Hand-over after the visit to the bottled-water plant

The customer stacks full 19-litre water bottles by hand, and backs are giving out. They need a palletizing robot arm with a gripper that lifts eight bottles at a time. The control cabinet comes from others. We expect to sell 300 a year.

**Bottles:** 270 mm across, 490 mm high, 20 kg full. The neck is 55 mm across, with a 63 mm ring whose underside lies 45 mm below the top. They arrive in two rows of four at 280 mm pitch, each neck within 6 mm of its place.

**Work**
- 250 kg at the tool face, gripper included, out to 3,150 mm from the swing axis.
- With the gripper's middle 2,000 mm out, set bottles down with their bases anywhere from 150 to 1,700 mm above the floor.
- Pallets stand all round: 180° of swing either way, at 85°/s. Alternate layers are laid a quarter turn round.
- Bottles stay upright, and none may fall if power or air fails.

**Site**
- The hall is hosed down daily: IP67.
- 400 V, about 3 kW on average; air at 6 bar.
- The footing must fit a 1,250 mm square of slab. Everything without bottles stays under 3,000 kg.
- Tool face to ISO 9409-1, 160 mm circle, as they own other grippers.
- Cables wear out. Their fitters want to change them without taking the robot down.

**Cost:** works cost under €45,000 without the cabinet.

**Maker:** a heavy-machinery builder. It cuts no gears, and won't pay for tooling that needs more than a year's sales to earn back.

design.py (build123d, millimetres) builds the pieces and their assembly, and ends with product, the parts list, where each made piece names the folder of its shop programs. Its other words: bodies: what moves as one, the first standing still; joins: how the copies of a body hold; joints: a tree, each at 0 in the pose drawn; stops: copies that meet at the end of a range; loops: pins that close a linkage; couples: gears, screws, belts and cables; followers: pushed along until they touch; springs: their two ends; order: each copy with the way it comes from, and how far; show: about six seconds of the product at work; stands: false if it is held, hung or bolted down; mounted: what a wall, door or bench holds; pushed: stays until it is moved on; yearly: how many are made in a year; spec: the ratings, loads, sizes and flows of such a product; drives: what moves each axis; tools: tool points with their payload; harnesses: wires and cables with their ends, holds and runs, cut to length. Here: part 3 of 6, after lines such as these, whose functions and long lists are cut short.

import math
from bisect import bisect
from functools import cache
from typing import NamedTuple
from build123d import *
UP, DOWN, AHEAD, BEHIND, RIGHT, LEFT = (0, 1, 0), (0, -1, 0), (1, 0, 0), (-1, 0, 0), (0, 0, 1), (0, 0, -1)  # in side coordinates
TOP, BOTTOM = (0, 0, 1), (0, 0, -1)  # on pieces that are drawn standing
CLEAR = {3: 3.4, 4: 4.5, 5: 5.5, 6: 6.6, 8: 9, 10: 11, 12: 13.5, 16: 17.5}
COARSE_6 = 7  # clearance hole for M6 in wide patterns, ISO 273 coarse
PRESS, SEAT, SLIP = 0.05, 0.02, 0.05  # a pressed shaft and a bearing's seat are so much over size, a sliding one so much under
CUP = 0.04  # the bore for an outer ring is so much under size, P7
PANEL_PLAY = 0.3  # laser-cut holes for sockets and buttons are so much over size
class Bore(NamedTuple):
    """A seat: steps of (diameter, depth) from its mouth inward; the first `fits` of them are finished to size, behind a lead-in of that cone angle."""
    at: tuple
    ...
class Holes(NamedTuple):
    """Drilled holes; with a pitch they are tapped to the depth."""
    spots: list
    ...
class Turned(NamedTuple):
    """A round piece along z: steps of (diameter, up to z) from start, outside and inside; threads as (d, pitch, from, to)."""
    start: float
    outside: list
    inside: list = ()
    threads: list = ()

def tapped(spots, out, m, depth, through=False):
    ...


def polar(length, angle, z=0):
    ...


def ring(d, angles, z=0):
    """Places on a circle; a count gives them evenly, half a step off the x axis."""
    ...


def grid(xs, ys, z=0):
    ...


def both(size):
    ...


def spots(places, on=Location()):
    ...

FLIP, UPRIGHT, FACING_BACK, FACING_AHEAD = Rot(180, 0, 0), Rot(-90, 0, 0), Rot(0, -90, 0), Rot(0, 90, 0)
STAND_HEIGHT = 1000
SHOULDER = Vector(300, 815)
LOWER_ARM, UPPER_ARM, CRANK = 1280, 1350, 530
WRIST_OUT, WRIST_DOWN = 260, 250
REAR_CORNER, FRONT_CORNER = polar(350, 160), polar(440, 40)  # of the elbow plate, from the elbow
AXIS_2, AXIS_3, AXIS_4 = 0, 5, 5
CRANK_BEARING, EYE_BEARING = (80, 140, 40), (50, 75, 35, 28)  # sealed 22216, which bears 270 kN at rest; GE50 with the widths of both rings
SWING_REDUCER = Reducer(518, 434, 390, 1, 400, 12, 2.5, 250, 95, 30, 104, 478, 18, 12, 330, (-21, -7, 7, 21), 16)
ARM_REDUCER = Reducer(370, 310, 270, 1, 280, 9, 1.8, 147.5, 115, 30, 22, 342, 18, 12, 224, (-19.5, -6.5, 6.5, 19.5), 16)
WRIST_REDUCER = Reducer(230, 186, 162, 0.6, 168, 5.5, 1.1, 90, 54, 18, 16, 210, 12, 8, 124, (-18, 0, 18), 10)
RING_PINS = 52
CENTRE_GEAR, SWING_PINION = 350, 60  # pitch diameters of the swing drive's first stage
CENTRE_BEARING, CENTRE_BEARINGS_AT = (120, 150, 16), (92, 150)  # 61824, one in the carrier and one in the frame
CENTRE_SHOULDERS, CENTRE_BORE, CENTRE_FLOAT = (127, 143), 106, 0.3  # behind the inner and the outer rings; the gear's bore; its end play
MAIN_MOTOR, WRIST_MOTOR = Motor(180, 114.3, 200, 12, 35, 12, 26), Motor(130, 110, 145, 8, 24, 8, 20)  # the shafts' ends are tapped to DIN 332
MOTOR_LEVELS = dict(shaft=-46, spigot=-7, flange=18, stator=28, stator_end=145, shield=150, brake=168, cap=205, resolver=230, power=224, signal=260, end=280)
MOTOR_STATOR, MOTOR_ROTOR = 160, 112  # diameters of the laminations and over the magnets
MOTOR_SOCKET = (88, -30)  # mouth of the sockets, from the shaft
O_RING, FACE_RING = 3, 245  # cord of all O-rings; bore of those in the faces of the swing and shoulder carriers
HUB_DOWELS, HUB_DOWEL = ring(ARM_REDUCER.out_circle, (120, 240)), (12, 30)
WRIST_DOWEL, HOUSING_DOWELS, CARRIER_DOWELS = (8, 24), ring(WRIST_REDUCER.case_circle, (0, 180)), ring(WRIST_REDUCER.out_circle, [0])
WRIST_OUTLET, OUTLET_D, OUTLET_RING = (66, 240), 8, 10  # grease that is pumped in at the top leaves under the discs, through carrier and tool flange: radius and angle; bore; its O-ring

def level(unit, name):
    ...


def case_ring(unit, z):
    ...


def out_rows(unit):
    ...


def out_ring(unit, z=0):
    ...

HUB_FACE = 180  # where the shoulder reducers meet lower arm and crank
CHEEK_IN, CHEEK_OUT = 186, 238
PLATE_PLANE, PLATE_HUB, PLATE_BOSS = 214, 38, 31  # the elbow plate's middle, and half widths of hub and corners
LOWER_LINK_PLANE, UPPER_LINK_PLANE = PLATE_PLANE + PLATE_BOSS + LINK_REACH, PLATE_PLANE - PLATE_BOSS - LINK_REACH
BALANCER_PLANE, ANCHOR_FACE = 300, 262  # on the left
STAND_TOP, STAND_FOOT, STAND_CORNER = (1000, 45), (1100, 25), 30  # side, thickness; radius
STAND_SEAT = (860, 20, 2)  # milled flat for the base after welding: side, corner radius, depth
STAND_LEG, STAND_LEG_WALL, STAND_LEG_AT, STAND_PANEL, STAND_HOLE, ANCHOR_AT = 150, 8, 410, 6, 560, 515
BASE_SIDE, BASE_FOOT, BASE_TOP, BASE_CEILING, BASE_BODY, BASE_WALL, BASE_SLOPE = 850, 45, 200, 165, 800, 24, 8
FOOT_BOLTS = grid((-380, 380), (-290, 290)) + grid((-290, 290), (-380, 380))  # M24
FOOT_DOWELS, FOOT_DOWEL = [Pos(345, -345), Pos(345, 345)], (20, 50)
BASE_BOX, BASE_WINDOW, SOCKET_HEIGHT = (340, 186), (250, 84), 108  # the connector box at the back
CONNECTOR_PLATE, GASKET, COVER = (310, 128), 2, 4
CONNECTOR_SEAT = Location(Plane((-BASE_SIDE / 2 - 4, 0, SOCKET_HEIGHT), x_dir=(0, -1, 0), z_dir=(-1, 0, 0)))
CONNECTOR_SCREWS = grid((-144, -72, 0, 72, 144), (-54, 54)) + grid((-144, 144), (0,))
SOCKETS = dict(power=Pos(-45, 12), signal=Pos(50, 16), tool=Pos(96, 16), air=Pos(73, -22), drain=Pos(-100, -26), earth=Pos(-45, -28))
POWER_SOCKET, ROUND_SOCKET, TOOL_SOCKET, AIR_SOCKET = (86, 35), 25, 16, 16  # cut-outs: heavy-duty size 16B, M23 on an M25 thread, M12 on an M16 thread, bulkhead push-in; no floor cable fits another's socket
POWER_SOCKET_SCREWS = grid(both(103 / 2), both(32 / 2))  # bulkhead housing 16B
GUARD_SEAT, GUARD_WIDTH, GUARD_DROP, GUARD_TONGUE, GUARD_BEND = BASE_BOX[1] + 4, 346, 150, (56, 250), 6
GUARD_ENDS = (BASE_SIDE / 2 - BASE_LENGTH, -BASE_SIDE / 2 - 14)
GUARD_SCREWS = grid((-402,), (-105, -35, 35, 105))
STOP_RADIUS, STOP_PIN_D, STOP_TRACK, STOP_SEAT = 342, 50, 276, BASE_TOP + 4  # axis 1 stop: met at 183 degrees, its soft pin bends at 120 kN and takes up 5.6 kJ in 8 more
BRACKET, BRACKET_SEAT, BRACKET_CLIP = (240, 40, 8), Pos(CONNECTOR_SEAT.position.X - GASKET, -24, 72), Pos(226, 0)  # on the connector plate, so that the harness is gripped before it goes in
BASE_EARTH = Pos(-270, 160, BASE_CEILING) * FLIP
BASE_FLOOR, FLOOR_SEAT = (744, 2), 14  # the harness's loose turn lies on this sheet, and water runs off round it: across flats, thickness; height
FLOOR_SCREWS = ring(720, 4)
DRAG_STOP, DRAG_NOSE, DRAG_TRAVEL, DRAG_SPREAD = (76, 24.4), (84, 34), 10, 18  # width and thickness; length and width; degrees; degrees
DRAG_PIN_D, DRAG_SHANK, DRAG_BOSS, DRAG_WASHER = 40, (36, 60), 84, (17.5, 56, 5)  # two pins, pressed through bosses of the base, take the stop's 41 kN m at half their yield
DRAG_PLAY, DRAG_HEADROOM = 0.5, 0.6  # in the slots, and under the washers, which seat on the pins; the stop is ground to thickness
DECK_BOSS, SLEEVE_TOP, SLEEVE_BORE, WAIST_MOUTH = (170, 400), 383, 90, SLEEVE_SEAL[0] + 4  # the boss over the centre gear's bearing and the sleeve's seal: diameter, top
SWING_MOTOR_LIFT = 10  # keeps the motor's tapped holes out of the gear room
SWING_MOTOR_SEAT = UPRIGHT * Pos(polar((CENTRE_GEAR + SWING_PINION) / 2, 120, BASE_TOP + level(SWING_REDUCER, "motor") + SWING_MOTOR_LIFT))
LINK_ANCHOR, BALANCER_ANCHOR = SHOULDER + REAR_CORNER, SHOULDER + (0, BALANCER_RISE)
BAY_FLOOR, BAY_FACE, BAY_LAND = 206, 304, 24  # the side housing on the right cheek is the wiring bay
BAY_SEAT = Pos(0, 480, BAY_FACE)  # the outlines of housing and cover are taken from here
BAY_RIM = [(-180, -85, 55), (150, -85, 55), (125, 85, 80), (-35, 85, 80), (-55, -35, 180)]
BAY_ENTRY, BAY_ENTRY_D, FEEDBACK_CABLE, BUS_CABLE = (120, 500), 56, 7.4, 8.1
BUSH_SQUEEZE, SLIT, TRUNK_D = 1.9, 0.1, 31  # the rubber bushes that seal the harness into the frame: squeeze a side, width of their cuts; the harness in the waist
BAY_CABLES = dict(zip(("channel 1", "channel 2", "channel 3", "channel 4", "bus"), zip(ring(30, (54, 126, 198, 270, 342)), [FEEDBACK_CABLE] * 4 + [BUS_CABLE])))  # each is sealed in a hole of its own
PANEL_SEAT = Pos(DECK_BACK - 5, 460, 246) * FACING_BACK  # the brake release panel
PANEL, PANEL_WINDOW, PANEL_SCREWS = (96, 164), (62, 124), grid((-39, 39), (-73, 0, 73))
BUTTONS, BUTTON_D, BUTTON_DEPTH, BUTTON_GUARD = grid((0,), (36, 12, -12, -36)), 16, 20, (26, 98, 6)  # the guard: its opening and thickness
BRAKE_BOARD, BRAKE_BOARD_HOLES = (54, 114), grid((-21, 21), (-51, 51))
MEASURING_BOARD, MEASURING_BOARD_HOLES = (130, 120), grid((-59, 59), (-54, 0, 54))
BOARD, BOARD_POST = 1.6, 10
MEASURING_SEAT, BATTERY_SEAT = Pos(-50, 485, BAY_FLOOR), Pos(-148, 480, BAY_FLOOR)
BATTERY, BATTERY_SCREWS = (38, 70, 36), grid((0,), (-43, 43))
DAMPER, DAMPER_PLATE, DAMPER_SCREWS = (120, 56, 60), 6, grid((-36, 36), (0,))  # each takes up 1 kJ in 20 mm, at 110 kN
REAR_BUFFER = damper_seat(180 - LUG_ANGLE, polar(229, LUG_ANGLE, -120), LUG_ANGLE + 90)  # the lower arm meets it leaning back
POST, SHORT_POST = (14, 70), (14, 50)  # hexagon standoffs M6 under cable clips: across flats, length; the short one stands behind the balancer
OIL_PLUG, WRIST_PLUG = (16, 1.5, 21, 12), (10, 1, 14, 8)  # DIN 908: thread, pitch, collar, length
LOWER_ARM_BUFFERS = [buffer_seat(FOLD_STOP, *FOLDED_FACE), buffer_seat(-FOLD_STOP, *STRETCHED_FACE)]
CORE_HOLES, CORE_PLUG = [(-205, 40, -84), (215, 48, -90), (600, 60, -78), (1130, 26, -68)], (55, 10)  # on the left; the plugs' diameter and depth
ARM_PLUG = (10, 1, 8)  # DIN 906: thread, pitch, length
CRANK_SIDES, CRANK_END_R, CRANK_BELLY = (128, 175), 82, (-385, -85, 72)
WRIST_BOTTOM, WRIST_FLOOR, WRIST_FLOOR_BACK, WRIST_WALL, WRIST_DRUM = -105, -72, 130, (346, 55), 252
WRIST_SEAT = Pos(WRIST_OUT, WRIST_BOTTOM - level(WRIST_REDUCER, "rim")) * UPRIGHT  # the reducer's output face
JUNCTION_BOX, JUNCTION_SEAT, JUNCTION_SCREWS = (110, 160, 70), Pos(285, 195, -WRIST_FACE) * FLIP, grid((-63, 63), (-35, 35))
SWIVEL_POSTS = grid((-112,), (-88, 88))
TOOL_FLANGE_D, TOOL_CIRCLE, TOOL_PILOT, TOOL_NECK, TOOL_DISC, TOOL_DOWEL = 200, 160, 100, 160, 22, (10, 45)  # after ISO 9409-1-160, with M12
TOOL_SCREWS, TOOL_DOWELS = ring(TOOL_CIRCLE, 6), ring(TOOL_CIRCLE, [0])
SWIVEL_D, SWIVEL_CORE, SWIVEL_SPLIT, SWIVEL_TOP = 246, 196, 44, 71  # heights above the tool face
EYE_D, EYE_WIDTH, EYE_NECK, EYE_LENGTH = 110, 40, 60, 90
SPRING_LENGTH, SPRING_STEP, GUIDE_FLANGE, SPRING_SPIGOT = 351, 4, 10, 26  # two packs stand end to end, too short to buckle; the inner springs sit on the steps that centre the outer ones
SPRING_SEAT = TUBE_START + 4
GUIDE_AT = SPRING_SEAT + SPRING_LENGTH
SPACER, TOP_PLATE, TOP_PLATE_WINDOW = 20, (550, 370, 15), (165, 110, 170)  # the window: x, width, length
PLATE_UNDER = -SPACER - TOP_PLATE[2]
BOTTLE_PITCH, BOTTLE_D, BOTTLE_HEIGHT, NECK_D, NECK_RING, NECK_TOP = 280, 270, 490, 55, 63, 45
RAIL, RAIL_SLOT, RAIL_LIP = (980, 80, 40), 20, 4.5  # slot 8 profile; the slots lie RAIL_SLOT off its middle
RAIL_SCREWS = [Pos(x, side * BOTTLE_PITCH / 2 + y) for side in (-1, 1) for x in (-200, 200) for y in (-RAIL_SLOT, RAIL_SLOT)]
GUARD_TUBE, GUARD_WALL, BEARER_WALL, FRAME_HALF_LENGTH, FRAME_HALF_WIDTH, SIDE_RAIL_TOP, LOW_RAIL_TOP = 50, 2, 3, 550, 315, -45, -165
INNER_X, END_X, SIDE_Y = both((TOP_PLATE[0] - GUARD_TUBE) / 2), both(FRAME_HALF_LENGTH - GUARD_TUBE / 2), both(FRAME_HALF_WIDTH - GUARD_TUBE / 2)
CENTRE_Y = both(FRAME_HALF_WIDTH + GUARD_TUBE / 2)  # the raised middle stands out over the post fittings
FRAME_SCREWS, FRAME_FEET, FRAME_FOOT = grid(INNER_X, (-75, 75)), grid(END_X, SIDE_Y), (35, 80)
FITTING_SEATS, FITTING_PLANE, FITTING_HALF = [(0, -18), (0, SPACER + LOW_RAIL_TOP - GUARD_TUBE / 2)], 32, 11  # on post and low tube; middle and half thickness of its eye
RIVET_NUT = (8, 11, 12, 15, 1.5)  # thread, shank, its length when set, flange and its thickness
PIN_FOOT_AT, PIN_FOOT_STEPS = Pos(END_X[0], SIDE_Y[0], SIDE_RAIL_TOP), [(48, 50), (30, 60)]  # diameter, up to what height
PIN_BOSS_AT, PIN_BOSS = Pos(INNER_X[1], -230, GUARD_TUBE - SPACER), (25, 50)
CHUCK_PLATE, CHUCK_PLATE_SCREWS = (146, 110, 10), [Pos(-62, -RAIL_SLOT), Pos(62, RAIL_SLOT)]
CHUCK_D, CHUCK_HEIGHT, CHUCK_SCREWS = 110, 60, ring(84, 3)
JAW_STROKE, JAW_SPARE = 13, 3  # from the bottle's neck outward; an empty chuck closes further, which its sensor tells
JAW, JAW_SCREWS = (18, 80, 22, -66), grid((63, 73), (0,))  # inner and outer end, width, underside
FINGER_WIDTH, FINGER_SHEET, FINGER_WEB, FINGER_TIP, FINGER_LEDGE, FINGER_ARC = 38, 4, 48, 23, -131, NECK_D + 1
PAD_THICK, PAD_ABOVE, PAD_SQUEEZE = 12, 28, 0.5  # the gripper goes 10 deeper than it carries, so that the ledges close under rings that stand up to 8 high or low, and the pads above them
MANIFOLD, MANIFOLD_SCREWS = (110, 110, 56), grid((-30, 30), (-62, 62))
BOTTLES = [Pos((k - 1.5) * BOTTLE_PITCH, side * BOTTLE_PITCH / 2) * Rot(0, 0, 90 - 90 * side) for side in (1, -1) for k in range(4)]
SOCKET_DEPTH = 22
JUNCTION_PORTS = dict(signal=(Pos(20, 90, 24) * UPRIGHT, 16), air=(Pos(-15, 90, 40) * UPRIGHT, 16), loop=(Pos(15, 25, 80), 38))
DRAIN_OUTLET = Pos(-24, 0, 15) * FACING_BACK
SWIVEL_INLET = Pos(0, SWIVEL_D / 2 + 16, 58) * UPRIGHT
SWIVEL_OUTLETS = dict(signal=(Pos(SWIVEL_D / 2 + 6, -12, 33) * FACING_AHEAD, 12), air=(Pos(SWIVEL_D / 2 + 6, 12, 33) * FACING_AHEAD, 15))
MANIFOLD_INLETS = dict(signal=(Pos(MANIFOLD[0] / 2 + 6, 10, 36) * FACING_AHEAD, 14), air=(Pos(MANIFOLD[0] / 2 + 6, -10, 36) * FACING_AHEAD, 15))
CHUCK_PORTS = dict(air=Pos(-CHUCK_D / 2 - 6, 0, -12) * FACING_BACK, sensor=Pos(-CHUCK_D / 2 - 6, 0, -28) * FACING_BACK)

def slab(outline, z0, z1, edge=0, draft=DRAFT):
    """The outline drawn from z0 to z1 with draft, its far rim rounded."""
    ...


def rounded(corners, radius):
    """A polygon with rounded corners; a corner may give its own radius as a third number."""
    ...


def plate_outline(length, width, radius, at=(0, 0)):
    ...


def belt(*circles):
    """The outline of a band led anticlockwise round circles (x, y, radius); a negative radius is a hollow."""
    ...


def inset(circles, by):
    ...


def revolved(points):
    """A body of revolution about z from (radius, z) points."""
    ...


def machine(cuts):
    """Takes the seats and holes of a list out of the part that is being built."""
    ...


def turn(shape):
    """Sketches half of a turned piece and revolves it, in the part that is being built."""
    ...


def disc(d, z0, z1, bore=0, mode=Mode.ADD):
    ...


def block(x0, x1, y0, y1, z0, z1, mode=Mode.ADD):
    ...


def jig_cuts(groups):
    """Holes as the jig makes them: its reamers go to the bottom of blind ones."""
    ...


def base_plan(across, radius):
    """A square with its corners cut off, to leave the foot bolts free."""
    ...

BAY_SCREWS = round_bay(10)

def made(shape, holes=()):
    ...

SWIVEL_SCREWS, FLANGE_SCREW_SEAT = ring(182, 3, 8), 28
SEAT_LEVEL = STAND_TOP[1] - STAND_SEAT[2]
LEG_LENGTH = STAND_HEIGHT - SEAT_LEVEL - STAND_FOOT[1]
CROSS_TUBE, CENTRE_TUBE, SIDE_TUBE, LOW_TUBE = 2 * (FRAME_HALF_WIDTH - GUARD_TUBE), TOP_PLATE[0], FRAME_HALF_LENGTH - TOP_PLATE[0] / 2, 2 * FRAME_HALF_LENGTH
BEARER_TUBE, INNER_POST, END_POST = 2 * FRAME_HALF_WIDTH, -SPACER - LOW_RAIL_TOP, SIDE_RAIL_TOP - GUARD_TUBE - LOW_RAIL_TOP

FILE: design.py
# ================================================================ plates and sheet
def flat_piece(outline, thickness, openings=(), rounds=(), holes=()):
    """A cut plate: openings are outlines, rounds are (places, diameter), and holes are drilled afterwards."""
    with BuildPart() as piece:
        with BuildSketch():
            add(outline)
            for opening in openings:
                add(opening, mode=Mode.SUBTRACT)
            for places, d in rounds:
                with Locations(*places):
                    Circle(d / 2, mode=Mode.SUBTRACT)
        extrude(amount=thickness)
        machine(holes)
    return piece.part


def threads_through(places, m, thickness):
    return tapped(spots(places), BOTTOM, m, thickness, True)


STAND_TOP_HOLES = [tapped(spots(FOOT_BOLTS, Pos(0, 0, SEAT_LEVEL)), TOP, 24, SEAT_LEVEL, True), Holes(spots(FOOT_DOWELS, Pos(0, 0, SEAT_LEVEL)), TOP, FOOT_DOWEL[0], FOOT_DOWEL[1] / 2, reamed=True)]
CONNECTOR_PLATE_HOLES = [threads_through([SOCKETS["power"] * at for at in POWER_SOCKET_SCREWS], 4, COVER)]
BRACKET_HOLES = [threads_through([BRACKET_CLIP], 6, BRACKET[2])]
BRAKE_PANEL_HOLES = [threads_through(BRAKE_BOARD_HOLES, 3, COVER)]
TOP_PLATE_HOLES = [threads_through(FRAME_SCREWS, 8, TOP_PLATE[2]), threads_through(MANIFOLD_SCREWS, 5, TOP_PLATE[2]), Holes(spots(RAIL_SCREWS), BOTTOM, CLEAR[8], TOP_PLATE[2], through=True),
                   Holes(spots(TOOL_SCREWS), BOTTOM, CLEAR[12], TOP_PLATE[2], through=True)]
TOP_PLATE_CUTS = [Bore(at + (0, 0, TOP_PLATE[2]), TOP, [(d, TOP_PLATE[2] + 0.5)]) for at, d in zip(spots([Pos(), *TOOL_DOWELS]), (TOOL_PILOT, TOOL_DOWEL[0]))]
CHUCK_TURN = Rot(0, 0, 90)
CHUCK_PLATE_HOLES = [threads_through([CHUCK_TURN * at for at in CHUCK_SCREWS], 6, CHUCK_PLATE[2]), Holes(spots(CHUCK_PLATE_SCREWS), BOTTOM, CLEAR[8], CHUCK_PLATE[2], through=True)]
BALANCER_EYE_CUTS = [Bore((0, 0, EYE_WIDTH), TOP, [(EYE_BEARING[1] - CUP, (EYE_WIDTH + EYE_BEARING[3]) / 2), (EYE_BEARING[1] - 5, EYE_WIDTH + 1)]),
                     Bore((0, -EYE_LENGTH - 3, EYE_WIDTH / 2), DOWN, [(EYE_NECK + 20, 3), (25, 9)], 0), tapped([(0, -EYE_LENGTH, EYE_WIDTH / 2)], DOWN, 24, 42)]


def stand_top():
    return flat_piece(plate_outline(STAND_TOP[0], STAND_TOP[0], STAND_CORNER), STAND_TOP[1], rounds=[([Pos()], STAND_HOLE)])


def make_stand_top():
    across, corner, depth = STAND_SEAT
    with BuildPart() as top:
        add(stand_top())
        with BuildSketch(Plane.XY.offset(SEAT_LEVEL)):
            RectangleRounded(across, across, corner)
        extrude(amount=depth, mode=Mode.SUBTRACT)
        machine(jig_cuts(STAND_TOP_HOLES))
    return top.part


def make_stand_foot():
    anchors = grid((-ANCHOR_AT, ANCHOR_AT), (-ANCHOR_AT / 2, ANCHOR_AT / 2)) + grid((-ANCHOR_AT / 2, ANCHOR_AT / 2), (-ANCHOR_AT, ANCHOR_AT))  # for M24 floor anchors
    return flat_piece(plate_outline(STAND_FOOT[0], STAND_FOOT[0], STAND_CORNER), STAND_FOOT[1], rounds=[([Pos()], STAND_HOLE), (anchors, 28)])


def make_stand_panel():
    return flat_piece(plate_outline(2 * STAND_LEG_AT - STAND_LEG, LEG_LENGTH, 12), STAND_PANEL)


def make_base_floor():
    return flat_piece(base_plan(BASE_FLOOR[0], 70), BASE_FLOOR[1], rounds=[(FLOOR_SCREWS, CLEAR[6])])


def make_connector_plate():
    rounds = [(CONNECTOR_SCREWS, COARSE_6), ([SOCKETS["earth"]], CLEAR[6]), ([SOCKETS["signal"]], ROUND_SOCKET + PANEL_PLAY), ([SOCKETS["tool"]], TOOL_SOCKET + PANEL_PLAY),
              ([SOCKETS["air"], SOCKETS["drain"]], AIR_SOCKET + PANEL_PLAY)]
    return flat_piece(plate_outline(*CONNECTOR_PLATE, 8), COVER, [SOCKETS["power"] * plate_outline(*POWER_SOCKET, 2)], rounds, CONNECTOR_PLATE_HOLES)


def make_harness_bracket():
    length, width, thickness = BRACKET
    return flat_piece(rounded([(0, -width / 2), (length, -width / 2, 8), (length, width / 2, 8), (0, width / 2)], 0), thickness, holes=BRACKET_HOLES)


def make_connector_gasket():
    return flat_piece(plate_outline(*CONNECTOR_PLATE, 8), GASKET, [plate_outline(*BASE_WINDOW, 16)], [(CONNECTOR_SCREWS, COARSE_6)])


def make_bay_gasket():
    return flat_piece(belt(*BAY_RIM), GASKET, [belt(*inset(BAY_RIM, BAY_LAND))], [(BAY_SCREWS, COARSE_6)])


def make_brake_panel():
    return flat_piece(plate_outline(*PANEL, 8), COVER, rounds=[(PANEL_SCREWS, CLEAR[6]), (BUTTONS, BUTTON_D + PANEL_PLAY)], holes=BRAKE_PANEL_HOLES)


def make_button_guard():
    """It stands higher than the buttons, so that a knock can't open a brake"""
    return flat_piece(plate_outline(*PANEL, 8), BUTTON_GUARD[2], [plate_outline(*BUTTON_GUARD[:2], 10)], [(PANEL_SCREWS, CLEAR[6])])


def make_panel_gasket():
    return flat_piece(plate_outline(*PANEL, 8), GASKET, [plate_outline(*PANEL_WINDOW, 6)], [(PANEL_SCREWS, CLEAR[6])])


def make_drag_stop():
    """The stop pin drags it along its two slots, so that axis 1 can pass 180 degrees either way before it is stopped"""
    def track(middle, half):
        return Edge.make_three_point_arc(*(polar(STOP_TRACK, 180 + middle + k * half) for k in (-1, 0, 1)))

    with BuildPart() as stop:
        with BuildSketch() as outline:
            SlotArc(track(0, DRAG_SPREAD + DRAG_TRAVEL), DRAG_STOP[0])
            add(plate_outline(*DRAG_NOSE, 4, (-STOP_TRACK - DRAG_NOSE[0] / 2, 0)))
            fillet(outline.vertices().sort_by_distance((-STOP_TRACK, 0, 0))[:2], 5)
            for middle in (-DRAG_SPREAD, DRAG_SPREAD):
                SlotArc(track(middle, DRAG_TRAVEL - math.degrees(0.4 * DRAG_PLAY / STOP_TRACK)), DRAG_PIN_D + DRAG_PLAY, mode=Mode.SUBTRACT)
        extrude(amount=DRAG_STOP[1])
    return stop.part


def eye_outline():
    return belt((0, 0, EYE_D / 2), *[(way * (EYE_NECK / 2 - 4), 1 - EYE_LENGTH, 4) for way in (-1, 1)])


def make_balancer_eye():
    return flat_piece(eye_outline(), EYE_WIDTH, holes=BALANCER_EYE_CUTS)


def top_plate(cuts):
    x, width, length = TOP_PLATE_WINDOW
    return flat_piece(plate_outline(*TOP_PLATE[:2], 20), TOP_PLATE[2], [plate_outline(width, length, 20, (way * x, 0)) for way in (-1, 1)], [([Pos()], TOOL_PILOT - 4)], cuts)


def make_top_plate():
    return top_plate(TOP_PLATE_HOLES + TOP_PLATE_CUTS)


@cache
def make_chuck_plate():
    return flat_piece(plate_outline(*CHUCK_PLATE[:2], 10), CHUCK_PLATE[2], holes=CHUCK_PLATE_HOLES)


def make_cable_guard():
    """A hood over the plugs of the floor cables"""
    half, low, wide = GUARD_WIDTH / 2, COVER - GUARD_DROP, GUARD_BEND + COVER
    section = rounded([(half, low), (half, COVER, wide), (-half, COVER, wide), (-half, low), (COVER - half, low), (COVER - half, 0, GUARD_BEND), (half - COVER, 0, GUARD_BEND), (half - COVER, low)], 0)
    with BuildPart() as guard:
        with BuildSketch(Plane.YZ.offset(GUARD_ENDS[0])):
            add(section)
        extrude(amount=GUARD_ENDS[1] - GUARD_ENDS[0])
        add(flat_piece(guard_tongue(), COVER, rounds=[(GUARD_SCREWS, CLEAR[8])]))
    return guard.part


def guard_tongue():
    x, (length, width) = GUARD_ENDS[1], GUARD_TONGUE
    return rounded([(x, -width / 2), (x + length, -width / 2, 10), (x + length, width / 2, 10), (x, width / 2)], 0)


@cache
def make_finger():
    """Bent to a Z: its ledge is cut to the neck and carries the bottle by its ring"""
    t, top, web = FINGER_SHEET, JAW[3], FINGER_WEB
    section = rounded([(JAW[1], top), (web - t, top, 2 * t + 1), (web - t, FINGER_LEDGE, t + 1), (FINGER_TIP, FINGER_LEDGE), (FINGER_TIP, FINGER_LEDGE - t), (web, FINGER_LEDGE - t, 2 * t + 1), (web, top - t, t + 1), (JAW[1], top - t)], 0)
    with BuildPart() as finger:
        with BuildSketch(Plane.XZ):
            add(section)
        extrude(amount=FINGER_WIDTH / 2, both=True)
        disc(FINGER_ARC, FINGER_LEDGE - t, FINGER_LEDGE, mode=Mode.SUBTRACT)
        machine([Holes(spots(JAW_SCREWS, Pos(0, 0, top)), TOP, CLEAR[5], t, through=True)])
    return finger.part


@cache
def make_neck_pad():
    """Backed by the finger's web, it clamps the neck above the ring"""
    inner, outer = FINGER_TIP, FINGER_WEB - FINGER_SHEET
    return flat_piece(plate_outline(outer - inner, FINGER_WIDTH, 0, ((inner + outer) / 2, 0)), PAD_THICK, rounds=[([Pos()], NECK_D - 2 * PAD_SQUEEZE)])


def make_measuring_board():
    return flat_piece(plate_outline(*MEASURING_BOARD, 0), BOARD, rounds=[(MEASURING_BOARD_HOLES, 3.2)])


def make_brake_board():
    return flat_piece(plate_outline(*BRAKE_BOARD, 0), BOARD, rounds=[(BRAKE_BOARD_HOLES, 3.2)])


# ================================================================ standard parts
def hexagon(across, z0, z1, mode=Mode.ADD):
    with BuildPart() as bar:
        with BuildSketch(Plane.XY.offset(z0)):
            RegularPolygon(across / 2, 6, major_radius=False)
        extrude(amount=z1 - z0)
    add(bar.part, mode=mode)


@cache
def make_cap_screw(m, length):
    head = {3: 5.5, 4: 7, 5: 8.5, 6: 10, 8: 13, 10: 16}.get(m, 1.5 * m)
    with BuildPart() as screw:
        add(revolved([(0, -length), (m / 2 - 0.5, -length), (m / 2, 0.5 - length), (m / 2, 0), (head / 2, 0), (head / 2, 0.9 * m), (head / 2 - 0.1 * m, m), (0, m)]))
        hexagon(0.8 * m, 0.45 * m, m, Mode.SUBTRACT)
    return screw.part


@cache
def make_hexagon_bolt(length):
    with BuildPart() as bolt:
        disc(24, -length, 0)
        hexagon(36, 0, 15)
    return bolt.part


@cache
def make_nut(thread, across, height):
    with BuildPart() as nut:
        hexagon(across, 0, height)
        disc(thread, 0, height, mode=Mode.SUBTRACT)
    return nut.part


def make_piston_nut():
    with BuildPart() as nut:
        hexagon(36, 0, 21.5)
        disc(32, 21.5, 28.7)
        disc(24, 0, 28.7, mode=Mode.SUBTRACT)
    return nut.part


@cache
def make_washer(bore, outside, thickness):
    with BuildPart() as washer:
        disc(outside, 0, thickness, bore)
    return washer.part


@cache
def make_dowel(d, length):
    return made(Turned(0, [(d, length)]))


@cache
def make_diamond_dowel(d, length):
    """Its upper half is relieved toward the round dowel, so that the two holes' distance may differ."""
    with BuildPart() as dowel:
        add(make_dowel(d - SLIP, length))
        with BuildSketch(Plane.XY.offset(length / 2)):
            Circle(d)
            Polygon((0.7 * d, 0), (0, 0.4 * d), (-0.7 * d, 0), (0, -0.4 * d), align=None, mode=Mode.SUBTRACT)
        extrude(amount=length / 2, mode=Mode.SUBTRACT)
    return dowel.part


@cache
def make_rivet_nut():
    """As it is set: its shank has folded into a bulge behind the tube's wall."""
    m, shank, length, flange, thickness = RIVET_NUT
    with BuildPart() as nut:
        disc(shank, -length, 0, m)
        disc(flange, 0, thickness, m)
        disc(flange - 1, -GUARD_WALL - thickness, -GUARD_WALL, m)
    return nut.part


@cache
def make_lock_nut(thread, outside, width, _):
    with BuildPart() as nut:
        add(revolved([(thread / 2, 0), (thread / 2 + 4.5, 0), (outside / 2, 0.25 * width), (outside / 2, width), (thread / 2, width)]))
        with PolarLocations(outside / 2, 4):
            Box(5, 6, 3 * width, mode=Mode.SUBTRACT)
    return nut.part


@cache
def make_standoff(m, across, length, stud):
    with BuildPart() as post:
        hexagon(across, 0, length)
        disc(m, -stud, 0)
        disc(m, length - 2.4 * m, length, mode=Mode.SUBTRACT)
    return post.part


@cache
def make_slot_nut():
    with BuildPart() as nut:
        with BuildSketch(Plane.YZ):
            Polygon((6.8, 0), (-6.8, 0), (-6.8, -3), (-4.5, -6), (4.5, -6), (6.8, -3), align=None)
        extrude(amount=11, both=True)
        disc(8, -6, 0, mode=Mode.SUBTRACT)
    return nut.part


@cache
def make_oil_plug(thread, _, collar, length):
    with BuildPart() as plug:
        turn(Turned(-length, [(thread, 0), (collar, 3)]))
        hexagon(thread / 2, -3, 3, Mode.SUBTRACT)
    return plug.part


@cache
def make_arm_plug():
    with BuildPart() as plug:
        turn(Turned(-ARM_PLUG[2], [(ARM_PLUG[0], 0)]))
        hexagon(5, -4, 0, Mode.SUBTRACT)
    return plug.part


@cache
def make_core_plug():
    d, depth = CORE_PLUG
    return made(Turned(-depth, [(d + PRESS, 0)], [(0, 1.5 - depth), (d - 3, 0)]))


@cache
def make_tube_plug():
    half = GUARD_TUBE / 2 - GUARD_WALL + SEAT
    with BuildPart() as plug:
        add(slab(plate_outline(GUARD_TUBE, GUARD_TUBE, 3), 0, 3, 1.5))
        block(-half, half, -half, half, -14, 0)
        block(2 - half, half - 2, 2 - half, half - 2, -14, 0, Mode.SUBTRACT)
    return plug.part


def slit(body, starts, z0, z1):
    """A rubber bush, cut from each of these places outward so that it opens round finished cables; its seat squeezes the cuts shut."""
    with BuildPart() as bush:
        add(body)
        with Locations(*starts):
            block(0, WAIST_MOUTH, -SLIT / 2, SLIT / 2, z0, z1, Mode.SUBTRACT)
    return bush.part


def make_grommet():
    holes = [Holes(spots([at], Pos(0, 0, BAY_FLOOR)), TOP, d, BAY_FLOOR - CHEEK_IN + 3, through=True) for at, d in BAY_CABLES.values()]
    whole = made(Turned(CHEEK_IN - 3, [(BAY_ENTRY_D + 10, CHEEK_IN), (BAY_ENTRY_D + 2 * BUSH_SQUEEZE, BAY_FLOOR)]), holes)
    return slit(whole, [Location(Plane(at.position, x_dir=at.position, z_dir=TOP)) for at, _ in BAY_CABLES.values()], CHEEK_IN - 3, BAY_FLOOR)


def make_waist_bush():
    """It closes round the harness, whose lines are potted into one round there, and shuts the deck above the cable sleeve"""
    low, top = SLEEVE_TOP + 4, DECK_BOSS[1] + 3
    return slit(made(Turned(low, [(WAIST_MOUTH + 2 * BUSH_SQUEEZE, DECK_BOSS[1]), (WAIST_MOUTH + 12, top)], [(TRUNK_D, top)])), [Pos()], low, top)


def make_edge_trim():
    """Round the cable sleeve's lower mouth, over which the harness glides"""
    return made(Turned(-15, [(SLEEVE_BORE - 0.1, 0), (SLEEVE_BORE + 24, 3)], [(SLEEVE_BORE - 6, 3)]))


@cache
def make_damper_plate(size):
    return flat_piece(plate_outline(*size[:2], 10), DAMPER_PLATE, rounds=[(DAMPER_SCREWS, CLEAR[8])])


@cache
def make_damper_block(size):
    with BuildPart() as damper:
        add(slab(plate_outline(*size[:2], 10), DAMPER_PLATE, size[2], 4, 0))
        with Locations(*DAMPER_SCREWS):
            disc(15, DAMPER_PLATE, size[2], mode=Mode.SUBTRACT)
    return damper.part


@cache
def make_o_ring(bore):
    with BuildPart() as o_ring:
        Torus((bore + O_RING) / 2, O_RING / 2)
    return o_ring.part


def groove_root(d):
    return round(d - 1.6 * O_RING, 1)


@cache
def make_shaft_seal(shaft, outside, width):
    r, room = shaft / 2, (outside - shaft) / 2
    case = [(0.93, 0), (1, 0.1), (1, 0.9), (0.93, 1), (0.76, 1), (0.72, 0.95), (0.72, 0.28)]
    lip = [(0.3, 0.28), (0.25, 0.42), (0.38, 0.6), (0.36, 0.88), (0.23, 0.95), (0, 0.72), (0.205, 0.28), (0.22, 0)]
    return revolved([(r + a * room, b * width) for a, b in case] + [(r + a * width, b * width) for a, b in lip])


def raceway(bearing, z):
    """Radius of the outer raceway, which leans 15 degrees."""
    return (bearing.bore + bearing.outside) / 4 + bearing.roller / 2 + (z - bearing.width + 0.53 * bearing.cone_width) * math.tan(math.radians(15))


@cache
def make_bearing_cup(bearing):
    r, w = bearing.outside / 2, bearing.cup_width
    return revolved([(raceway(bearing, 0), 0), (r - 1, 0), (r, 1), (r, w), (raceway(bearing, w), w)])


@cache
def make_bearing_cone(bearing):
    back, width, roller = bearing.width, bearing.cone_width, bearing.roller
    low, high = back - 0.87 * width, back - 0.19 * width
    track = lambda z: raceway(bearing, z) - 0.92 * roller
    with BuildPart() as cone:
        add(revolved([(bearing.bore / 2, back - width), (track(low), back - width), (track(low), low), (track(high), high), (track(high), back), (bearing.bore / 2 + 1, back), (bearing.bore / 2, back - 1)]))
        with PolarLocations(raceway(bearing, (low + high) / 2) - 0.518 * roller - 0.06, bearing.rollers):
            with Locations(Pos(0, 0, (low + high) / 2) * Rot(0, 15, 0)):
                Cylinder(roller / 2, 0.62 * width)
    return cone.part


@cache
def make_roller_bearing_ring(inner):
    """A ring of the spherical roller bearing; the inner one carries the two rows of rollers, drawn as their envelope."""
    bore, outside, width = CRANK_BEARING
    track, lip = outside / 2 - 6, bore + 16
    with BuildPart() as rollers:
        Sphere(track - 0.05 * inner)
        disc(outside, 4 + 0.2 * inner - width / 2, width / 2 - 4 - 0.2 * inner, lip - 2, Mode.INTERSECT)
    with BuildPart() as bearing:
        disc(lip, 0, width, bore) if inner else disc(outside, 0, width, lip + 0.4)
        add(Pos(0, 0, width / 2) * rollers.part, mode=Mode.ADD if inner else Mode.SUBTRACT)
    return bearing.part


@cache
def make_eye_bearing_ring(inner):
    bore, outside, inner_width, outer_width = EYE_BEARING
    with BuildPart() as bearing:
        disc(outside, -inner_width / 2, inner_width / 2, bore) if inner else disc(outside, -outer_width / 2, outer_width / 2)
        Sphere(32.95 if inner else 33, mode=Mode.INTERSECT if inner else Mode.SUBTRACT)
    return bearing.part


CLIP_WIDTH, CLIP_LINER, CLIP_LEGS = 15, 1.8, 2


def clip_centre(d):
    """Where the bundle lies, from the clip's screw; it runs along y."""
    return Pos(-d / 2 - 9, 0, d / 2 + CLIP_LINER + 1)


@cache
def make_clip_band(d):
    x, _, z = clip_centre(d).position
    with BuildPart() as band:
        block(x, 7.5, -CLIP_WIDTH / 2, CLIP_WIDTH / 2, 0, CLIP_LEGS)
        with Locations(clip_centre(d) * UPRIGHT):
            Cylinder(z - 0.02, CLIP_WIDTH)
            Cylinder(z - 1, CLIP_WIDTH, mode=Mode.SUBTRACT)
        disc(6.4, 0, CLIP_LEGS, mode=Mode.SUBTRACT)
    return band.part


@cache
def make_clip_liner(d):
    with BuildPart() as liner:
        with Locations(clip_centre(d) * UPRIGHT):
            disc(d + 2 * CLIP_LINER, -CLIP_WIDTH / 2 - 1, CLIP_WIDTH / 2 + 1, d)
    return liner.part


# ================================================================ cycloidal reducers, bought
def crank_ring(unit, z=0):
    return ring(unit.crank_circle, (0, 120, 240), z)


def carrier_posts(unit, grow):
    """The three posts that join the carrier's halves through the discs."""
    with BuildSketch() as posts:
        for middle in (60, 180, 300):
            for circle, spread in out_rows(unit):
                with BuildLine(mode=Mode.PRIVATE) as arc:
                    CenterArc((0, 0), circle / 2, middle + spread[0], 2 * spread[-1])
                SlotArc(arc.edge(), 1.6 * unit.out_m + 2 * grow)
    return posts.sketch


def waist(unit):
    return unit.carrier - 20 * unit.long


def race(unit):
    return unit.carrier + 22 * unit.long


@cache
def make_reducer_case(unit):
    z = lambda name: level(unit, name)
    with BuildPart() as case:
        turn(Turned(z("case"), [(unit.body - SLIP, z("seat")), (unit.flange, z("flange")), (unit.body - SLIP, z("spur"))], [(race(unit), z("bearing")), (unit.pin_circle + 1, z("top_bearing")), (race(unit), z("spur"))]))
        with Locations(*ring(unit.pin_circle, [360 * k / RING_PINS for k in range(RING_PINS)], z("middle"))):
            Cylinder(unit.pin / 2, 2 * (z("middle") - z("disc")))
        disc(unit.body + 2, o_ring_level(unit) - 2, o_ring_level(unit) + 2, groove_root(unit.body), Mode.SUBTRACT)
        machine([Holes(spots(case_ring(unit, z("flange"))), TOP, CLEAR[unit.case_m], z("flange") - z("seat"), through=True)])
    return case.part


def o_ring_level(unit):
    return (level(unit, "flange") + level(unit, "spur")) / 2


@cache
def make_reducer_carrier(unit):
    z = lambda name: level(unit, name)
    with BuildPart() as carrier:
        turn(Turned(0, [(unit.carrier - SLIP, z("seal")), (waist(unit), z("hold")), (unit.carrier - 6, z("carrier"))]))
        disc(unit.carrier, z("bearing"), z("top_bearing"), mode=Mode.SUBTRACT)
        extrude(Pos(0, 0, z("bearing")) * carrier_posts(unit, 0), z("top_bearing") - z("bearing"), dir=TOP)
        disc(unit.hole, 0 if unit is SWING_REDUCER else z("bearing"), z("carrier"), mode=Mode.SUBTRACT)
        with Locations(*crank_ring(unit)):
            disc(unit.journal + 0.1, z("seal"), z("carrier"), mode=Mode.SUBTRACT)
        if unit is ARM_REDUCER:
            machine([Holes(spots(out_ring(unit)), BOTTOM, CLEAR[unit.out_m], z("carrier"), through=True), Holes(spots(HUB_DOWELS), BOTTOM, HUB_DOWEL[0], 16)])
        else:
            machine([tapped(spots(out_ring(unit)), BOTTOM, unit.out_m, 2 * unit.out_m)])
        if unit is SWING_REDUCER:
            machine([Bore((0, 0, z("carrier")), TOP, [(CENTRE_BEARING[1], CENTRE_BEARING[2]), (CENTRE_SHOULDERS[1], CENTRE_BEARING[2] + 2)])])
        if unit is WRIST_REDUCER:
            disc(TOOL_PILOT, 0, 4, mode=Mode.SUBTRACT)
            machine([Holes(spots(CARRIER_DOWELS), BOTTOM, WRIST_DOWEL[0], WRIST_DOWEL[1] / 2 + 1),
                     Bore(polar(*WRIST_OUTLET), BOTTOM, [(OUTLET_RING + 2 * O_RING + 0.2, 0.8 * O_RING), (OUTLET_D, z("bearing") + 1)], 0)])
        else:
            disc(FACE_RING + 7, 0, 0.8 * O_RING, FACE_RING - 1, Mode.SUBTRACT)
    return carrier.part


@cache
def make_reducer_disc(unit, phase):
    """A lobed disc, one lobe short of the ring's pins; phase is 1 or -1, the side its eccentric points to."""
    lobes, points = RING_PINS - 1, []
    for k in range(10 * lobes):
        a = 36 * k / lobes
        normal = (polar(unit.pin_circle / 2, a) - polar(phase * unit.throw * RING_PINS, RING_PINS * a)).normalized()
        points.append(polar(unit.pin_circle / 2, a) - polar(phase * unit.throw, RING_PINS * a) - normal * (unit.pin / 2 + 0.15))
    with BuildPart() as lobed:
        with BuildSketch():
            with BuildLine():
                for k in range(lobes):
                    Spline(*(points + points[:1])[10 * k:10 * k + 11])
            make_face()
            add(carrier_posts(unit, unit.throw + 0.6), mode=Mode.SUBTRACT)
            Circle(unit.hole / 2 + 2 * unit.throw, mode=Mode.SUBTRACT)
            with Locations(*crank_ring(unit)):
                Circle(0.75 * unit.journal + 0.05, mode=Mode.SUBTRACT)
        extrude(amount=level(unit, "middle") - level(unit, "bearing") - 0.4)
    return lobed.part


@cache
def make_reducer_crankshaft(unit):
    """Two eccentrics with their roller cages, and the spur gear at its pitch diameter."""
    z = lambda name: level(unit, name)
    with BuildPart() as shaft:
        turn(Turned(z("seal") + 0.1, [(unit.journal, z("spur")), (unit.spur - 0.2, z("spur_top"))]))
        for phase, z0, z1 in ((1, z("bearing") + 0.1, z("middle")), (-1, z("middle"), z("top_bearing") - 0.1)):
            with Locations((phase * unit.throw, 0)):
                disc(1.5 * unit.journal, z0, z1)
    return shaft.part


@cache
def make_ball_race(bore, outside, width):
    middle = (bore + outside) / 2
    with BuildPart() as bearing:
        disc(outside, 0, width - 0.05, middle + 0.45 * width)
        disc(middle - 0.45 * width, 0, width - 0.05, bore + SLIP)
        with Locations((0, 0, width / 2)):
            Torus(middle / 2, 0.36 * width)
    return bearing.part


def make_reducer_bearing(unit):
    """One of the two angular-contact main bearings."""
    return make_ball_race(waist(unit) + 3 * SLIP, race(unit), level(unit, "bearing") - level(unit, "seal"))


def keyed_shaft(motor, z0, z1, mode=Mode.ADD):
    disc(motor.shaft + SEAT * (mode is Mode.SUBTRACT), z0, z1, mode=mode)
    block(0, motor.shaft / 2 + 3, -motor.shaft / 7, motor.shaft / 7, z0, z1, mode)


def input_gear(unit, motor):
    """The pinion at its pitch diameter, from the motor's flange."""
    z = lambda name: level(unit, name) - level(unit, "motor") - SWING_MOTOR_LIFT * (unit is SWING_REDUCER)
    hub, bore = (motor.shaft + 15, -10), [(CLEAR[motor.shaft_m], -10)]
    if unit is SWING_REDUCER:
        return Turned(z("spur_top") + 2, [(SWING_PINION - 0.2, z("shoulder") - 2), hub], bore)
    return Turned(z("carrier") - 4, [(unit.hole - 2, z("spur")), (unit.crank_circle - unit.spur - 0.2, z("spur_top") + 1), hub], bore)


@cache
def make_input_gear(unit, motor):
    """It slides on the motor's keyed shaft, and a screw draws it against the shaft's end."""
    with BuildPart() as gear:
        turn(input_gear(unit, motor))
        keyed_shaft(motor, level(motor, "shaft"), 0, Mode.SUBTRACT)
    return gear.part


def make_centre_gear():
    """From the motor's pinion to the three spur gears; it runs between two ball bearings, clear of the cable sleeve."""
    z = lambda name: level(SWING_REDUCER, name)
    (journal, _, width), (lower, upper), shoulder = CENTRE_BEARING, CENTRE_BEARINGS_AT, CENTRE_SHOULDERS[0]
    gears = [(SWING_REDUCER.crank_circle - SWING_REDUCER.spur - 0.2, z("spur_top") + 4), (CENTRE_GEAR - 0.2, z("shoulder") - 4)]
    return made(Turned(lower, [(journal, lower + width), (shoulder, z("spur")), *gears, (shoulder, upper), (journal, upper + width)], [(CENTRE_BORE, upper + width)]))


def make_centre_bearing():
    bore, outside, width = CENTRE_BEARING
    return make_ball_race(bore, outside - SLIP, width)


# ================================================================ servo motors with brake and resolver, bought
def motor_size(motor, size):
    return round(size * motor.flange / MAIN_MOTOR.flange)


def motor_block(side, corner, z0, z1):
    """A length of the motor's square body, its corners cut away for the screws."""
    with BuildPart() as body:
        with BuildSketch(Plane.XY.offset(z0)) as section:
            Rectangle(side, side)
            chamfer(section.vertices(), corner)
        extrude(amount=z1 - z0)
        chamfer(body.edges().group_by(Axis.Z)[-1] + body.edges().group_by(Axis.Z)[0], 1.5)
    return body.part


@cache
def make_motor_housing(motor):
    z, size = lambda name: level(motor, name), lambda mm: motor_size(motor, mm)
    with BuildPart() as housing:
        add([motor_block(motor.flange, size(8), 0, z("flange")), *(motor_block(size(174), size(50), z(a), z(b)) for a, b in (("flange", "shield"), ("shield", "cap"))), motor_block(size(140), size(30), z("cap"), z("end"))])
        disc(motor.spigot, MOTOR_LEVELS["spigot"], 0)
        disc(motor.spigot + 2, -5.5, -1.5, groove_root(motor.spigot), Mode.SUBTRACT)
        with PolarLocations(size(87), 4):
            with Locations(*grid((0,), [size(y) for y in (-24, -12, 0, 12, 24)], (z("stator") + z("stator_end")) / 2)):
                Box(size(8), size(6), z("stator_end") - z("stator") - 8, mode=Mode.SUBTRACT)  # cooling grooves
        for name in ("power", "signal"):
            with Locations(motor_socket(motor, name)):
                disc(motor.socket, -size(24), 0)
        disc(motor.shaft + 1, MOTOR_LEVELS["spigot"], z("cap"), mode=Mode.SUBTRACT)
        for d, z0, z1 in ((72, 3, z("brake")), (MOTOR_STATOR, z("flange") + 4, z("shield") - 2), (140, z("brake"), z("cap") - 4), (124, z("brake"), z("end") - 5)):
            disc(size(d), z0, z1, mode=Mode.SUBTRACT)
        machine([Holes(spots(ring(motor.circle, 4)), BOTTOM, CLEAR[motor.m], z("flange"), through=True)])
    return housing.part


def motor_socket(motor, name):
    return Pos(*(motor_size(motor, v) for v in MOTOR_SOCKET), level(motor, name)) * FACING_AHEAD


@cache
def make_motor_rotor(motor):
    with BuildPart() as rotor:
        keyed_shaft(motor, level(motor, "shaft"), -12)
        disc(motor.shaft, -12, level(motor, "resolver"))
        disc(motor_size(motor, MOTOR_ROTOR), level(motor, "stator") + 10, level(motor, "stator_end") - 10)
        disc(motor.shaft + 8, level(motor, "flange") + 0.1, level(motor, "shield") - 0.1)
        machine([tapped([(0, 0, level(motor, "shaft"))], BOTTOM, motor.shaft_m, 2 * motor.shaft_m)])
    return rotor.part


@cache
def make_motor_stator(motor):
    z0, z1, size = level(motor, "stator"), level(motor, "stator_end"), lambda mm: motor_size(motor, mm)
    return made(Turned(z0, [(size(MOTOR_STATOR - 6), z0 + 10), (size(MOTOR_STATOR), z1 - 10), (size(MOTOR_STATOR - 6), z1)], [(size(MOTOR_ROTOR + 6), z0 + 10), (size(MOTOR_ROTOR + 2), z1 - 10), (size(MOTOR_ROTOR + 6), z1)]))


@cache
def make_motor_brake(motor):
    z0, z1 = level(motor, "brake"), level(motor, "cap") - 4
    return made(Turned(z0, [(motor_size(motor, 140), z1 - 10), (motor_size(motor, 118), z1 - 5), (motor_size(motor, 136), z1)], [(motor.shaft + 1, z1)]))


@cache
def make_motor_resolver(motor):
    return made(Turned(level(motor, "cap") - 4, [(motor_size(motor, 72), level(motor, "resolver"))], [(motor.shaft + 1, level(motor, "resolver"))]))


@cache
def make_motor_bearing(motor):
    return make_washer(motor.shaft + 0.06, motor_size(motor, 72), level(motor, "flange") - 3)

# ================================================================ electrical and pneumatic units, bought
def eared_box(size, ears, m, ear=6):
    """A closed case with screw ears, in the part that is being built."""
    add(slab(plate_outline(*size[:2], 6), 0, size[2], 3, 0))
    with Locations(*ears):
        disc(3 * m + 2, 0, ear)
        disc(CLEAR[m], 0, ear, mode=Mode.SUBTRACT)


def make_power_socket():
    length, width = POWER_SOCKET
    with BuildPart() as socket:
        add(flat_piece(plate_outline(length + 28, width + 8, 4), 5, rounds=[(POWER_SOCKET_SCREWS, CLEAR[4])]))
        add([slab(plate_outline(length, width + 6, 5), 5, 28), slab(plate_outline(length - 2, width - 2, 3), 0, -SOCKET_DEPTH, draft=0)])
        add(slab(plate_outline(length - 10, width - 4, 3), 29, 14), mode=Mode.SUBTRACT)
    return socket.part


@cache
def make_panel_socket(thread, mouth, barrel_d=0):
    with BuildPart() as socket:
        disc(thread, -SOCKET_DEPTH, 0)
        hexagon(thread + 3, 0, 5)
        disc(barrel_d or thread - 2, 5, 22, mouth)
    return socket.part


def make_drain_fitting():
    with BuildPart() as fitting:
        disc(OIL_PLUG[0], -OIL_PLUG[3], 0)
        hexagon(19, 0, 24)
        with Locations(DRAIN_OUTLET):
            disc(14, -24, 0)
            disc(6, -24, 0, mode=Mode.SUBTRACT)
        disc(8, -OIL_PLUG[3], 19, mode=Mode.SUBTRACT)
    return fitting.part


@cache
def make_push_button():
    return made(Turned(-COVER - BUTTON_DEPTH, [(BUTTON_D, 0), (BUTTON_D + 3, 2), (BUTTON_D - 4, 4)]))


def make_battery():
    with BuildPart() as battery:
        eared_box(BATTERY, BATTERY_SCREWS, 4)
        block(-5, 5, -BATTERY[1] / 2 - 4, BATTERY[1] / 2 + 4, 0, 6)
    return battery.part


def make_junction_box():
    length, width, height = JUNCTION_BOX
    with BuildPart() as box:
        eared_box((length, width, height - 14), JUNCTION_SCREWS, 6)
        add(slab(plate_outline(length + 2, width + 2, 7), height - 16, height, 4))
        for place, d in JUNCTION_PORTS.values():
            with Locations(place):
                disc(d, -12, 0)
                disc(d / 2, -18, 0, mode=Mode.SUBTRACT)
        block(4 - length / 2, length / 2 - 4, 4 - width / 2, width / 2 - 4, 4, height - 4, Mode.SUBTRACT)
    return box.part


def make_swivel_rotor():
    with BuildPart() as rotor:
        turn(Turned(TOOL_DISC, [(SWIVEL_D, SWIVEL_SPLIT), (SWIVEL_CORE, SWIVEL_TOP)], [(TOOL_NECK + 0.2, SWIVEL_TOP)]))
        machine([tapped(spots(SWIVEL_SCREWS, Pos(0, 0, TOOL_DISC - 8)), BOTTOM, 6, 14)])
        for place, d in SWIVEL_OUTLETS.values():
            with Locations(place):
                disc(d, -16, 0)
    return rotor.part


def make_swivel_stator():
    seat = WRIST_DOWN + WRIST_BOTTOM - POST[1]
    with BuildPart() as stator:
        turn(Turned(SWIVEL_SPLIT + 0.4, [(SWIVEL_D, SWIVEL_TOP)], [(SWIVEL_CORE + 0.3, SWIVEL_TOP)]))
        for x, y, _ in spots(SWIVEL_POSTS):
            add(Pos(0, 0, seat - 8) * flat_piece(belt((x, y, 11), (0.8 * x, 0.8 * y, 14)), 8, rounds=[([Pos(x, y)], CLEAR[6])]))
        with Locations(SWIVEL_INLET):
            disc(24, -24, 0)
            disc(32, -14, 0)
    return stator.part


def make_valve_manifold():
    with BuildPart() as manifold:
        eared_box(MANIFOLD, MANIFOLD_SCREWS, 5)
        with Locations(*grid((-30, -10, 10, 30), (0,), MANIFOLD[2])):
            Box(1.5, MANIFOLD[1], 4, mode=Mode.SUBTRACT)  # seams between the valves
        for place, d in [*MANIFOLD_INLETS.values(), *((manifold_port(k, kind), 11) for k in range(8) for kind in CHUCK_PORTS)]:
            with Locations(place):
                disc(d, -8, 0)
    return manifold.part


def manifold_port(k, kind):
    """The outlet or sensor socket for one of the eight chucks; z runs down from the top plate."""
    x, y, _ = BOTTLES[k].position
    across = math.copysign(44 if abs(x) < BOTTLE_PITCH else 28, -y)
    return Pos(math.copysign(MANIFOLD[0] / 2 + 6, x), across, 26 if kind == "air" else 44) * (FACING_AHEAD if x > 0 else FACING_BACK)


def jaw_section(play):
    half, low = JAW[2] / 2 + play, 8 - CHUCK_HEIGHT
    side = [(half, JAW[3]), (half, low - play), (half + 4, low - play), (half + 4, low + 8 + play)]
    return Plane.YZ * rounded(side + [(-y, z) for y, z in side[::-1]], 0)


@cache
def make_chuck_body():
    """A three-jaw gripper that a spring closes and air opens."""
    with BuildPart() as chuck:
        turn(Turned(-CHUCK_HEIGHT, [(CHUCK_D, 0)]))
        with BuildPart(mode=Mode.PRIVATE) as way:
            extrude(Pos(JAW[0] - 1, 0) * jaw_section(0.05), CHUCK_D / 2, dir=AHEAD)
            block(JAW[0] + 3, JAW[0] + 13 + JAW_STROKE, -5.5, 5.5, 15 - CHUCK_HEIGHT, 25 - CHUCK_HEIGHT)
        with PolarLocations(0, 3):
            add(way.part, mode=Mode.SUBTRACT)
        machine([Holes(spots(CHUCK_SCREWS), TOP, CLEAR[6], CHUCK_HEIGHT, through=True)])
        with Locations(*CHUCK_PORTS.values()):
            disc(10, -8, 0)
    return chuck.part


@cache
def make_chuck_jaw():
    with BuildPart() as jaw:
        extrude(Pos(JAW[0], 0) * jaw_section(0), JAW[1] - JAW[0], dir=AHEAD)
        block(JAW[0] + 3, JAW[0] + 13, -5, 5, 15 - CHUCK_HEIGHT, 24 - CHUCK_HEIGHT)
        machine([tapped(spots(JAW_SCREWS, Pos(0, 0, JAW[3])), BOTTOM, 5, 11)])
    return jaw.part


@cache
def make_bottle():
    """A full 19-litre bottle, from the underside of its neck ring."""
    r, neck, foot = BOTTLE_D / 2, NECK_D / 2, NECK_TOP - BOTTLE_HEIGHT
    waists = [p for z in (-345, -265, -185) for p in ((r, z - 16, 12), (r - 6, z, 12), (r, z + 16, 12))]
    half = rounded([(0, foot + 12), (r - 45, foot, 60), (r, foot, 28), *waists, (r, -88, 48), (neck, -38, 24), (neck, 0), (NECK_RING / 2, 0), (NECK_RING / 2, 6), (neck, 9), (neck, NECK_TOP, 4), (0, NECK_TOP)], 0)
    with BuildPart() as bottle:
        revolve(Plane.XZ * half, Axis.Z)
    return bottle.part


# ================================================================ where everything sits
def up(z):
    return Pos(0, 0, z)


def spin(angle):
    return Rot(0, 0, angle)


def each(*factors):
    """Every product of the places given; a factor may be a list of places."""
    places = [Location()]
    for factor in factors:
        places = [a * b for a in places for b in (factor if isinstance(factor, list) else [factor])]
    return places


def pair(z):
    """Both sides of a middle plane, facing outward."""
    return [up(z), FLIP * up(z)]


AT_BASE = up(STAND_HEIGHT)
AT_FRAME = AT_BASE * Plane.XZ.location


def side(point, z=0, angle=0):
    return AT_FRAME * Pos(point.X, point.Y, z) * spin(angle)


ELBOW = SHOULDER + polar(LOWER_ARM, 90 - AXIS_2)
WRIST = ELBOW + polar(UPPER_ARM, -AXIS_3)
TAIL = polar(CRANK, 180 - AXIS_3)
AT_LOWER_ARM, AT_CRANK, AT_UPPER_ARM = side(SHOULDER, 0, 90 - AXIS_2), side(SHOULDER, 0, -AXIS_3), side(ELBOW, 0, -AXIS_3)
AT_PLATE, AT_WRIST, AT_EARS = side(ELBOW, PLATE_PLANE), side(WRIST), side(ELBOW, 0, 90 - AXIS_2)
ROD_EYES = [side(SHOULDER + TAIL, 0, -AXIS_3) * FLIP, side(ELBOW + TAIL, 0, -AXIS_3)]  # z points to each pin's head
LINK_EYES = [side(LINK_ANCHOR, LOWER_LINK_PLANE), side(ELBOW + REAR_CORNER, LOWER_LINK_PLANE), side(ELBOW + FRONT_CORNER, UPPER_LINK_PLANE) * FLIP, side(WRIST + FRONT_CORNER, UPPER_LINK_PLANE)]
AT_JOURNAL = AT_CRANK * up(CRANK_SIDES[0] - 2) * FLIP
BUFFERS = [*each(AT_LOWER_ARM, LOWER_ARM_BUFFERS), AT_FRAME * REAR_BUFFER]
BALANCER_EYES = [side(BALANCER_ANCHOR, -BALANCER_PLANE) * FLIP, side(ELBOW, -BALANCER_PLANE, 180) * FLIP]
AT_BALANCER = side(BALANCER_ANCHOR, -BALANCER_PLANE) * UPRIGHT
OUTER_SPRINGS = each(AT_BALANCER, [up(SPRING_SEAT), up(GUIDE_AT + GUIDE_FLANGE)])
INNER_SPRINGS = each(OUTER_SPRINGS, up(SPRING_STEP))

# Each reducer: where its case sits, and how far its carrier is turned in it.
SWING_GEARS = [(AT_BASE * up(BASE_TOP), 0)]
ARM_GEARS = [(side(SHOULDER, -HUB_FACE) * FLIP, AXIS_2 - 90), (side(SHOULDER, HUB_FACE), -AXIS_3)]
WRIST_GEARS = [(AT_WRIST * WRIST_SEAT, AXIS_4)]


def in_cases(gears, *places):
    return each([case for case, _ in gears], *places)


def on_carriers(gears, *places):
    return each([case * spin(angle) for case, angle in gears], *places)


def crankshafts(gears, unit):
    return [case * spin(angle) * at * spin(-RING_PINS * angle) for case, angle in gears for at in crank_ring(unit)]


def lobed_discs(gears, unit, phase):
    return [case * spin(angle) * Pos(polar(phase * unit.throw, -RING_PINS * angle, level(unit, "bearing" if phase > 0 else "middle") + 0.2)) for case, angle in gears]


def main_bearings(gears, unit):
    return in_cases(gears, [up(level(unit, "seal")), up(level(unit, "top_bearing"))])


def output_seal(unit):
    """Its lip is drawn free, smaller than the carrier that it grips."""
    return make_shaft_seal(unit.carrier - 3 * unit.long, race(unit), level(unit, "seal") - level(unit, "case"))


MAIN_MOTORS = [AT_FRAME * SWING_MOTOR_SEAT, *(case * up(level(ARM_REDUCER, "motor")) * spin(angle) for (case, _), angle in zip(ARM_GEARS, (90, -90)))]
AT_WRIST_MOTOR = AT_WRIST * WRIST_SEAT * up(level(WRIST_REDUCER, "motor"))
AT_CONNECTORS, AT_BAY, AT_PANEL = AT_BASE * CONNECTOR_SEAT, AT_FRAME * BAY_SEAT, AT_FRAME * PANEL_SEAT
ON_COVER = up(GASKET + COVER)
EARTH_POINTS = [AT_CONNECTORS * up(GASKET) * SOCKETS["earth"] * FLIP, AT_BASE * BASE_EARTH]
AT_MEASURING_BOARD, AT_BRAKE_BOARD = AT_FRAME * MEASURING_SEAT * up(BOARD_POST), AT_PANEL * up(GASKET - BUTTON_DEPTH) * FLIP
AT_SWIVEL = side(WRIST + (WRIST_OUT, -WRIST_DOWN)) * UPRIGHT
AT_TOOL = AT_SWIVEL * spin(AXIS_4)
CHUCK_PLATES = each(AT_TOOL, up(PLATE_UNDER - RAIL[2] - CHUCK_PLATE[2]), BOTTLES)
CHUCKS = each(CHUCK_PLATES, CHUCK_TURN)
JAWS = each(CHUCKS, [spin(a) for a in (0, 120, 240)])
AT_MANIFOLD = AT_TOOL * up(PLATE_UNDER) * FLIP


def tubes(xs, ys, top, lie, height=GUARD_TUBE):
    """Those on the frame's far side are turned half round, so that the same face is outside."""
    return [AT_TOOL * at * spin(180 * (at.position.Y > 0)) * lie for at in grid(xs, ys, top - height / 2)]


END_POSTS = [at for ys in (SIDE_Y, (0,)) for at in tubes(END_X, ys, SIDE_RAIL_TOP - GUARD_TUBE, Location(), END_POST)]  # corners, then middles
TUBE_ENDS = [at for half, ys, top in ((CENTRE_TUBE / 2, CENTRE_Y, GUARD_TUBE - SPACER), (FRAME_HALF_LENGTH, SIDE_Y, SIDE_RAIL_TOP), (FRAME_HALF_LENGTH, SIDE_Y, LOW_RAIL_TOP))
             for x, lie in zip(both(half), (FACING_BACK, FACING_AHEAD)) for at in each(AT_TOOL, grid((x,), ys, top - GUARD_TUBE / 2), lie)]
POST_FITTINGS = tubes(INNER_X, SIDE_Y, -SPACER, Plane.XZ.offset(GUARD_TUBE / 2).location, 0)
RIVET_NUTS = each(POST_FITTINGS, [Pos(*at) for at in FITTING_SEATS])
TEACH_PINS = each(AT_TOOL, [PIN_FOOT_AT * up(PIN_FOOT_STEPS[-1][1]), PIN_BOSS_AT * up(PIN_BOSS[1])])
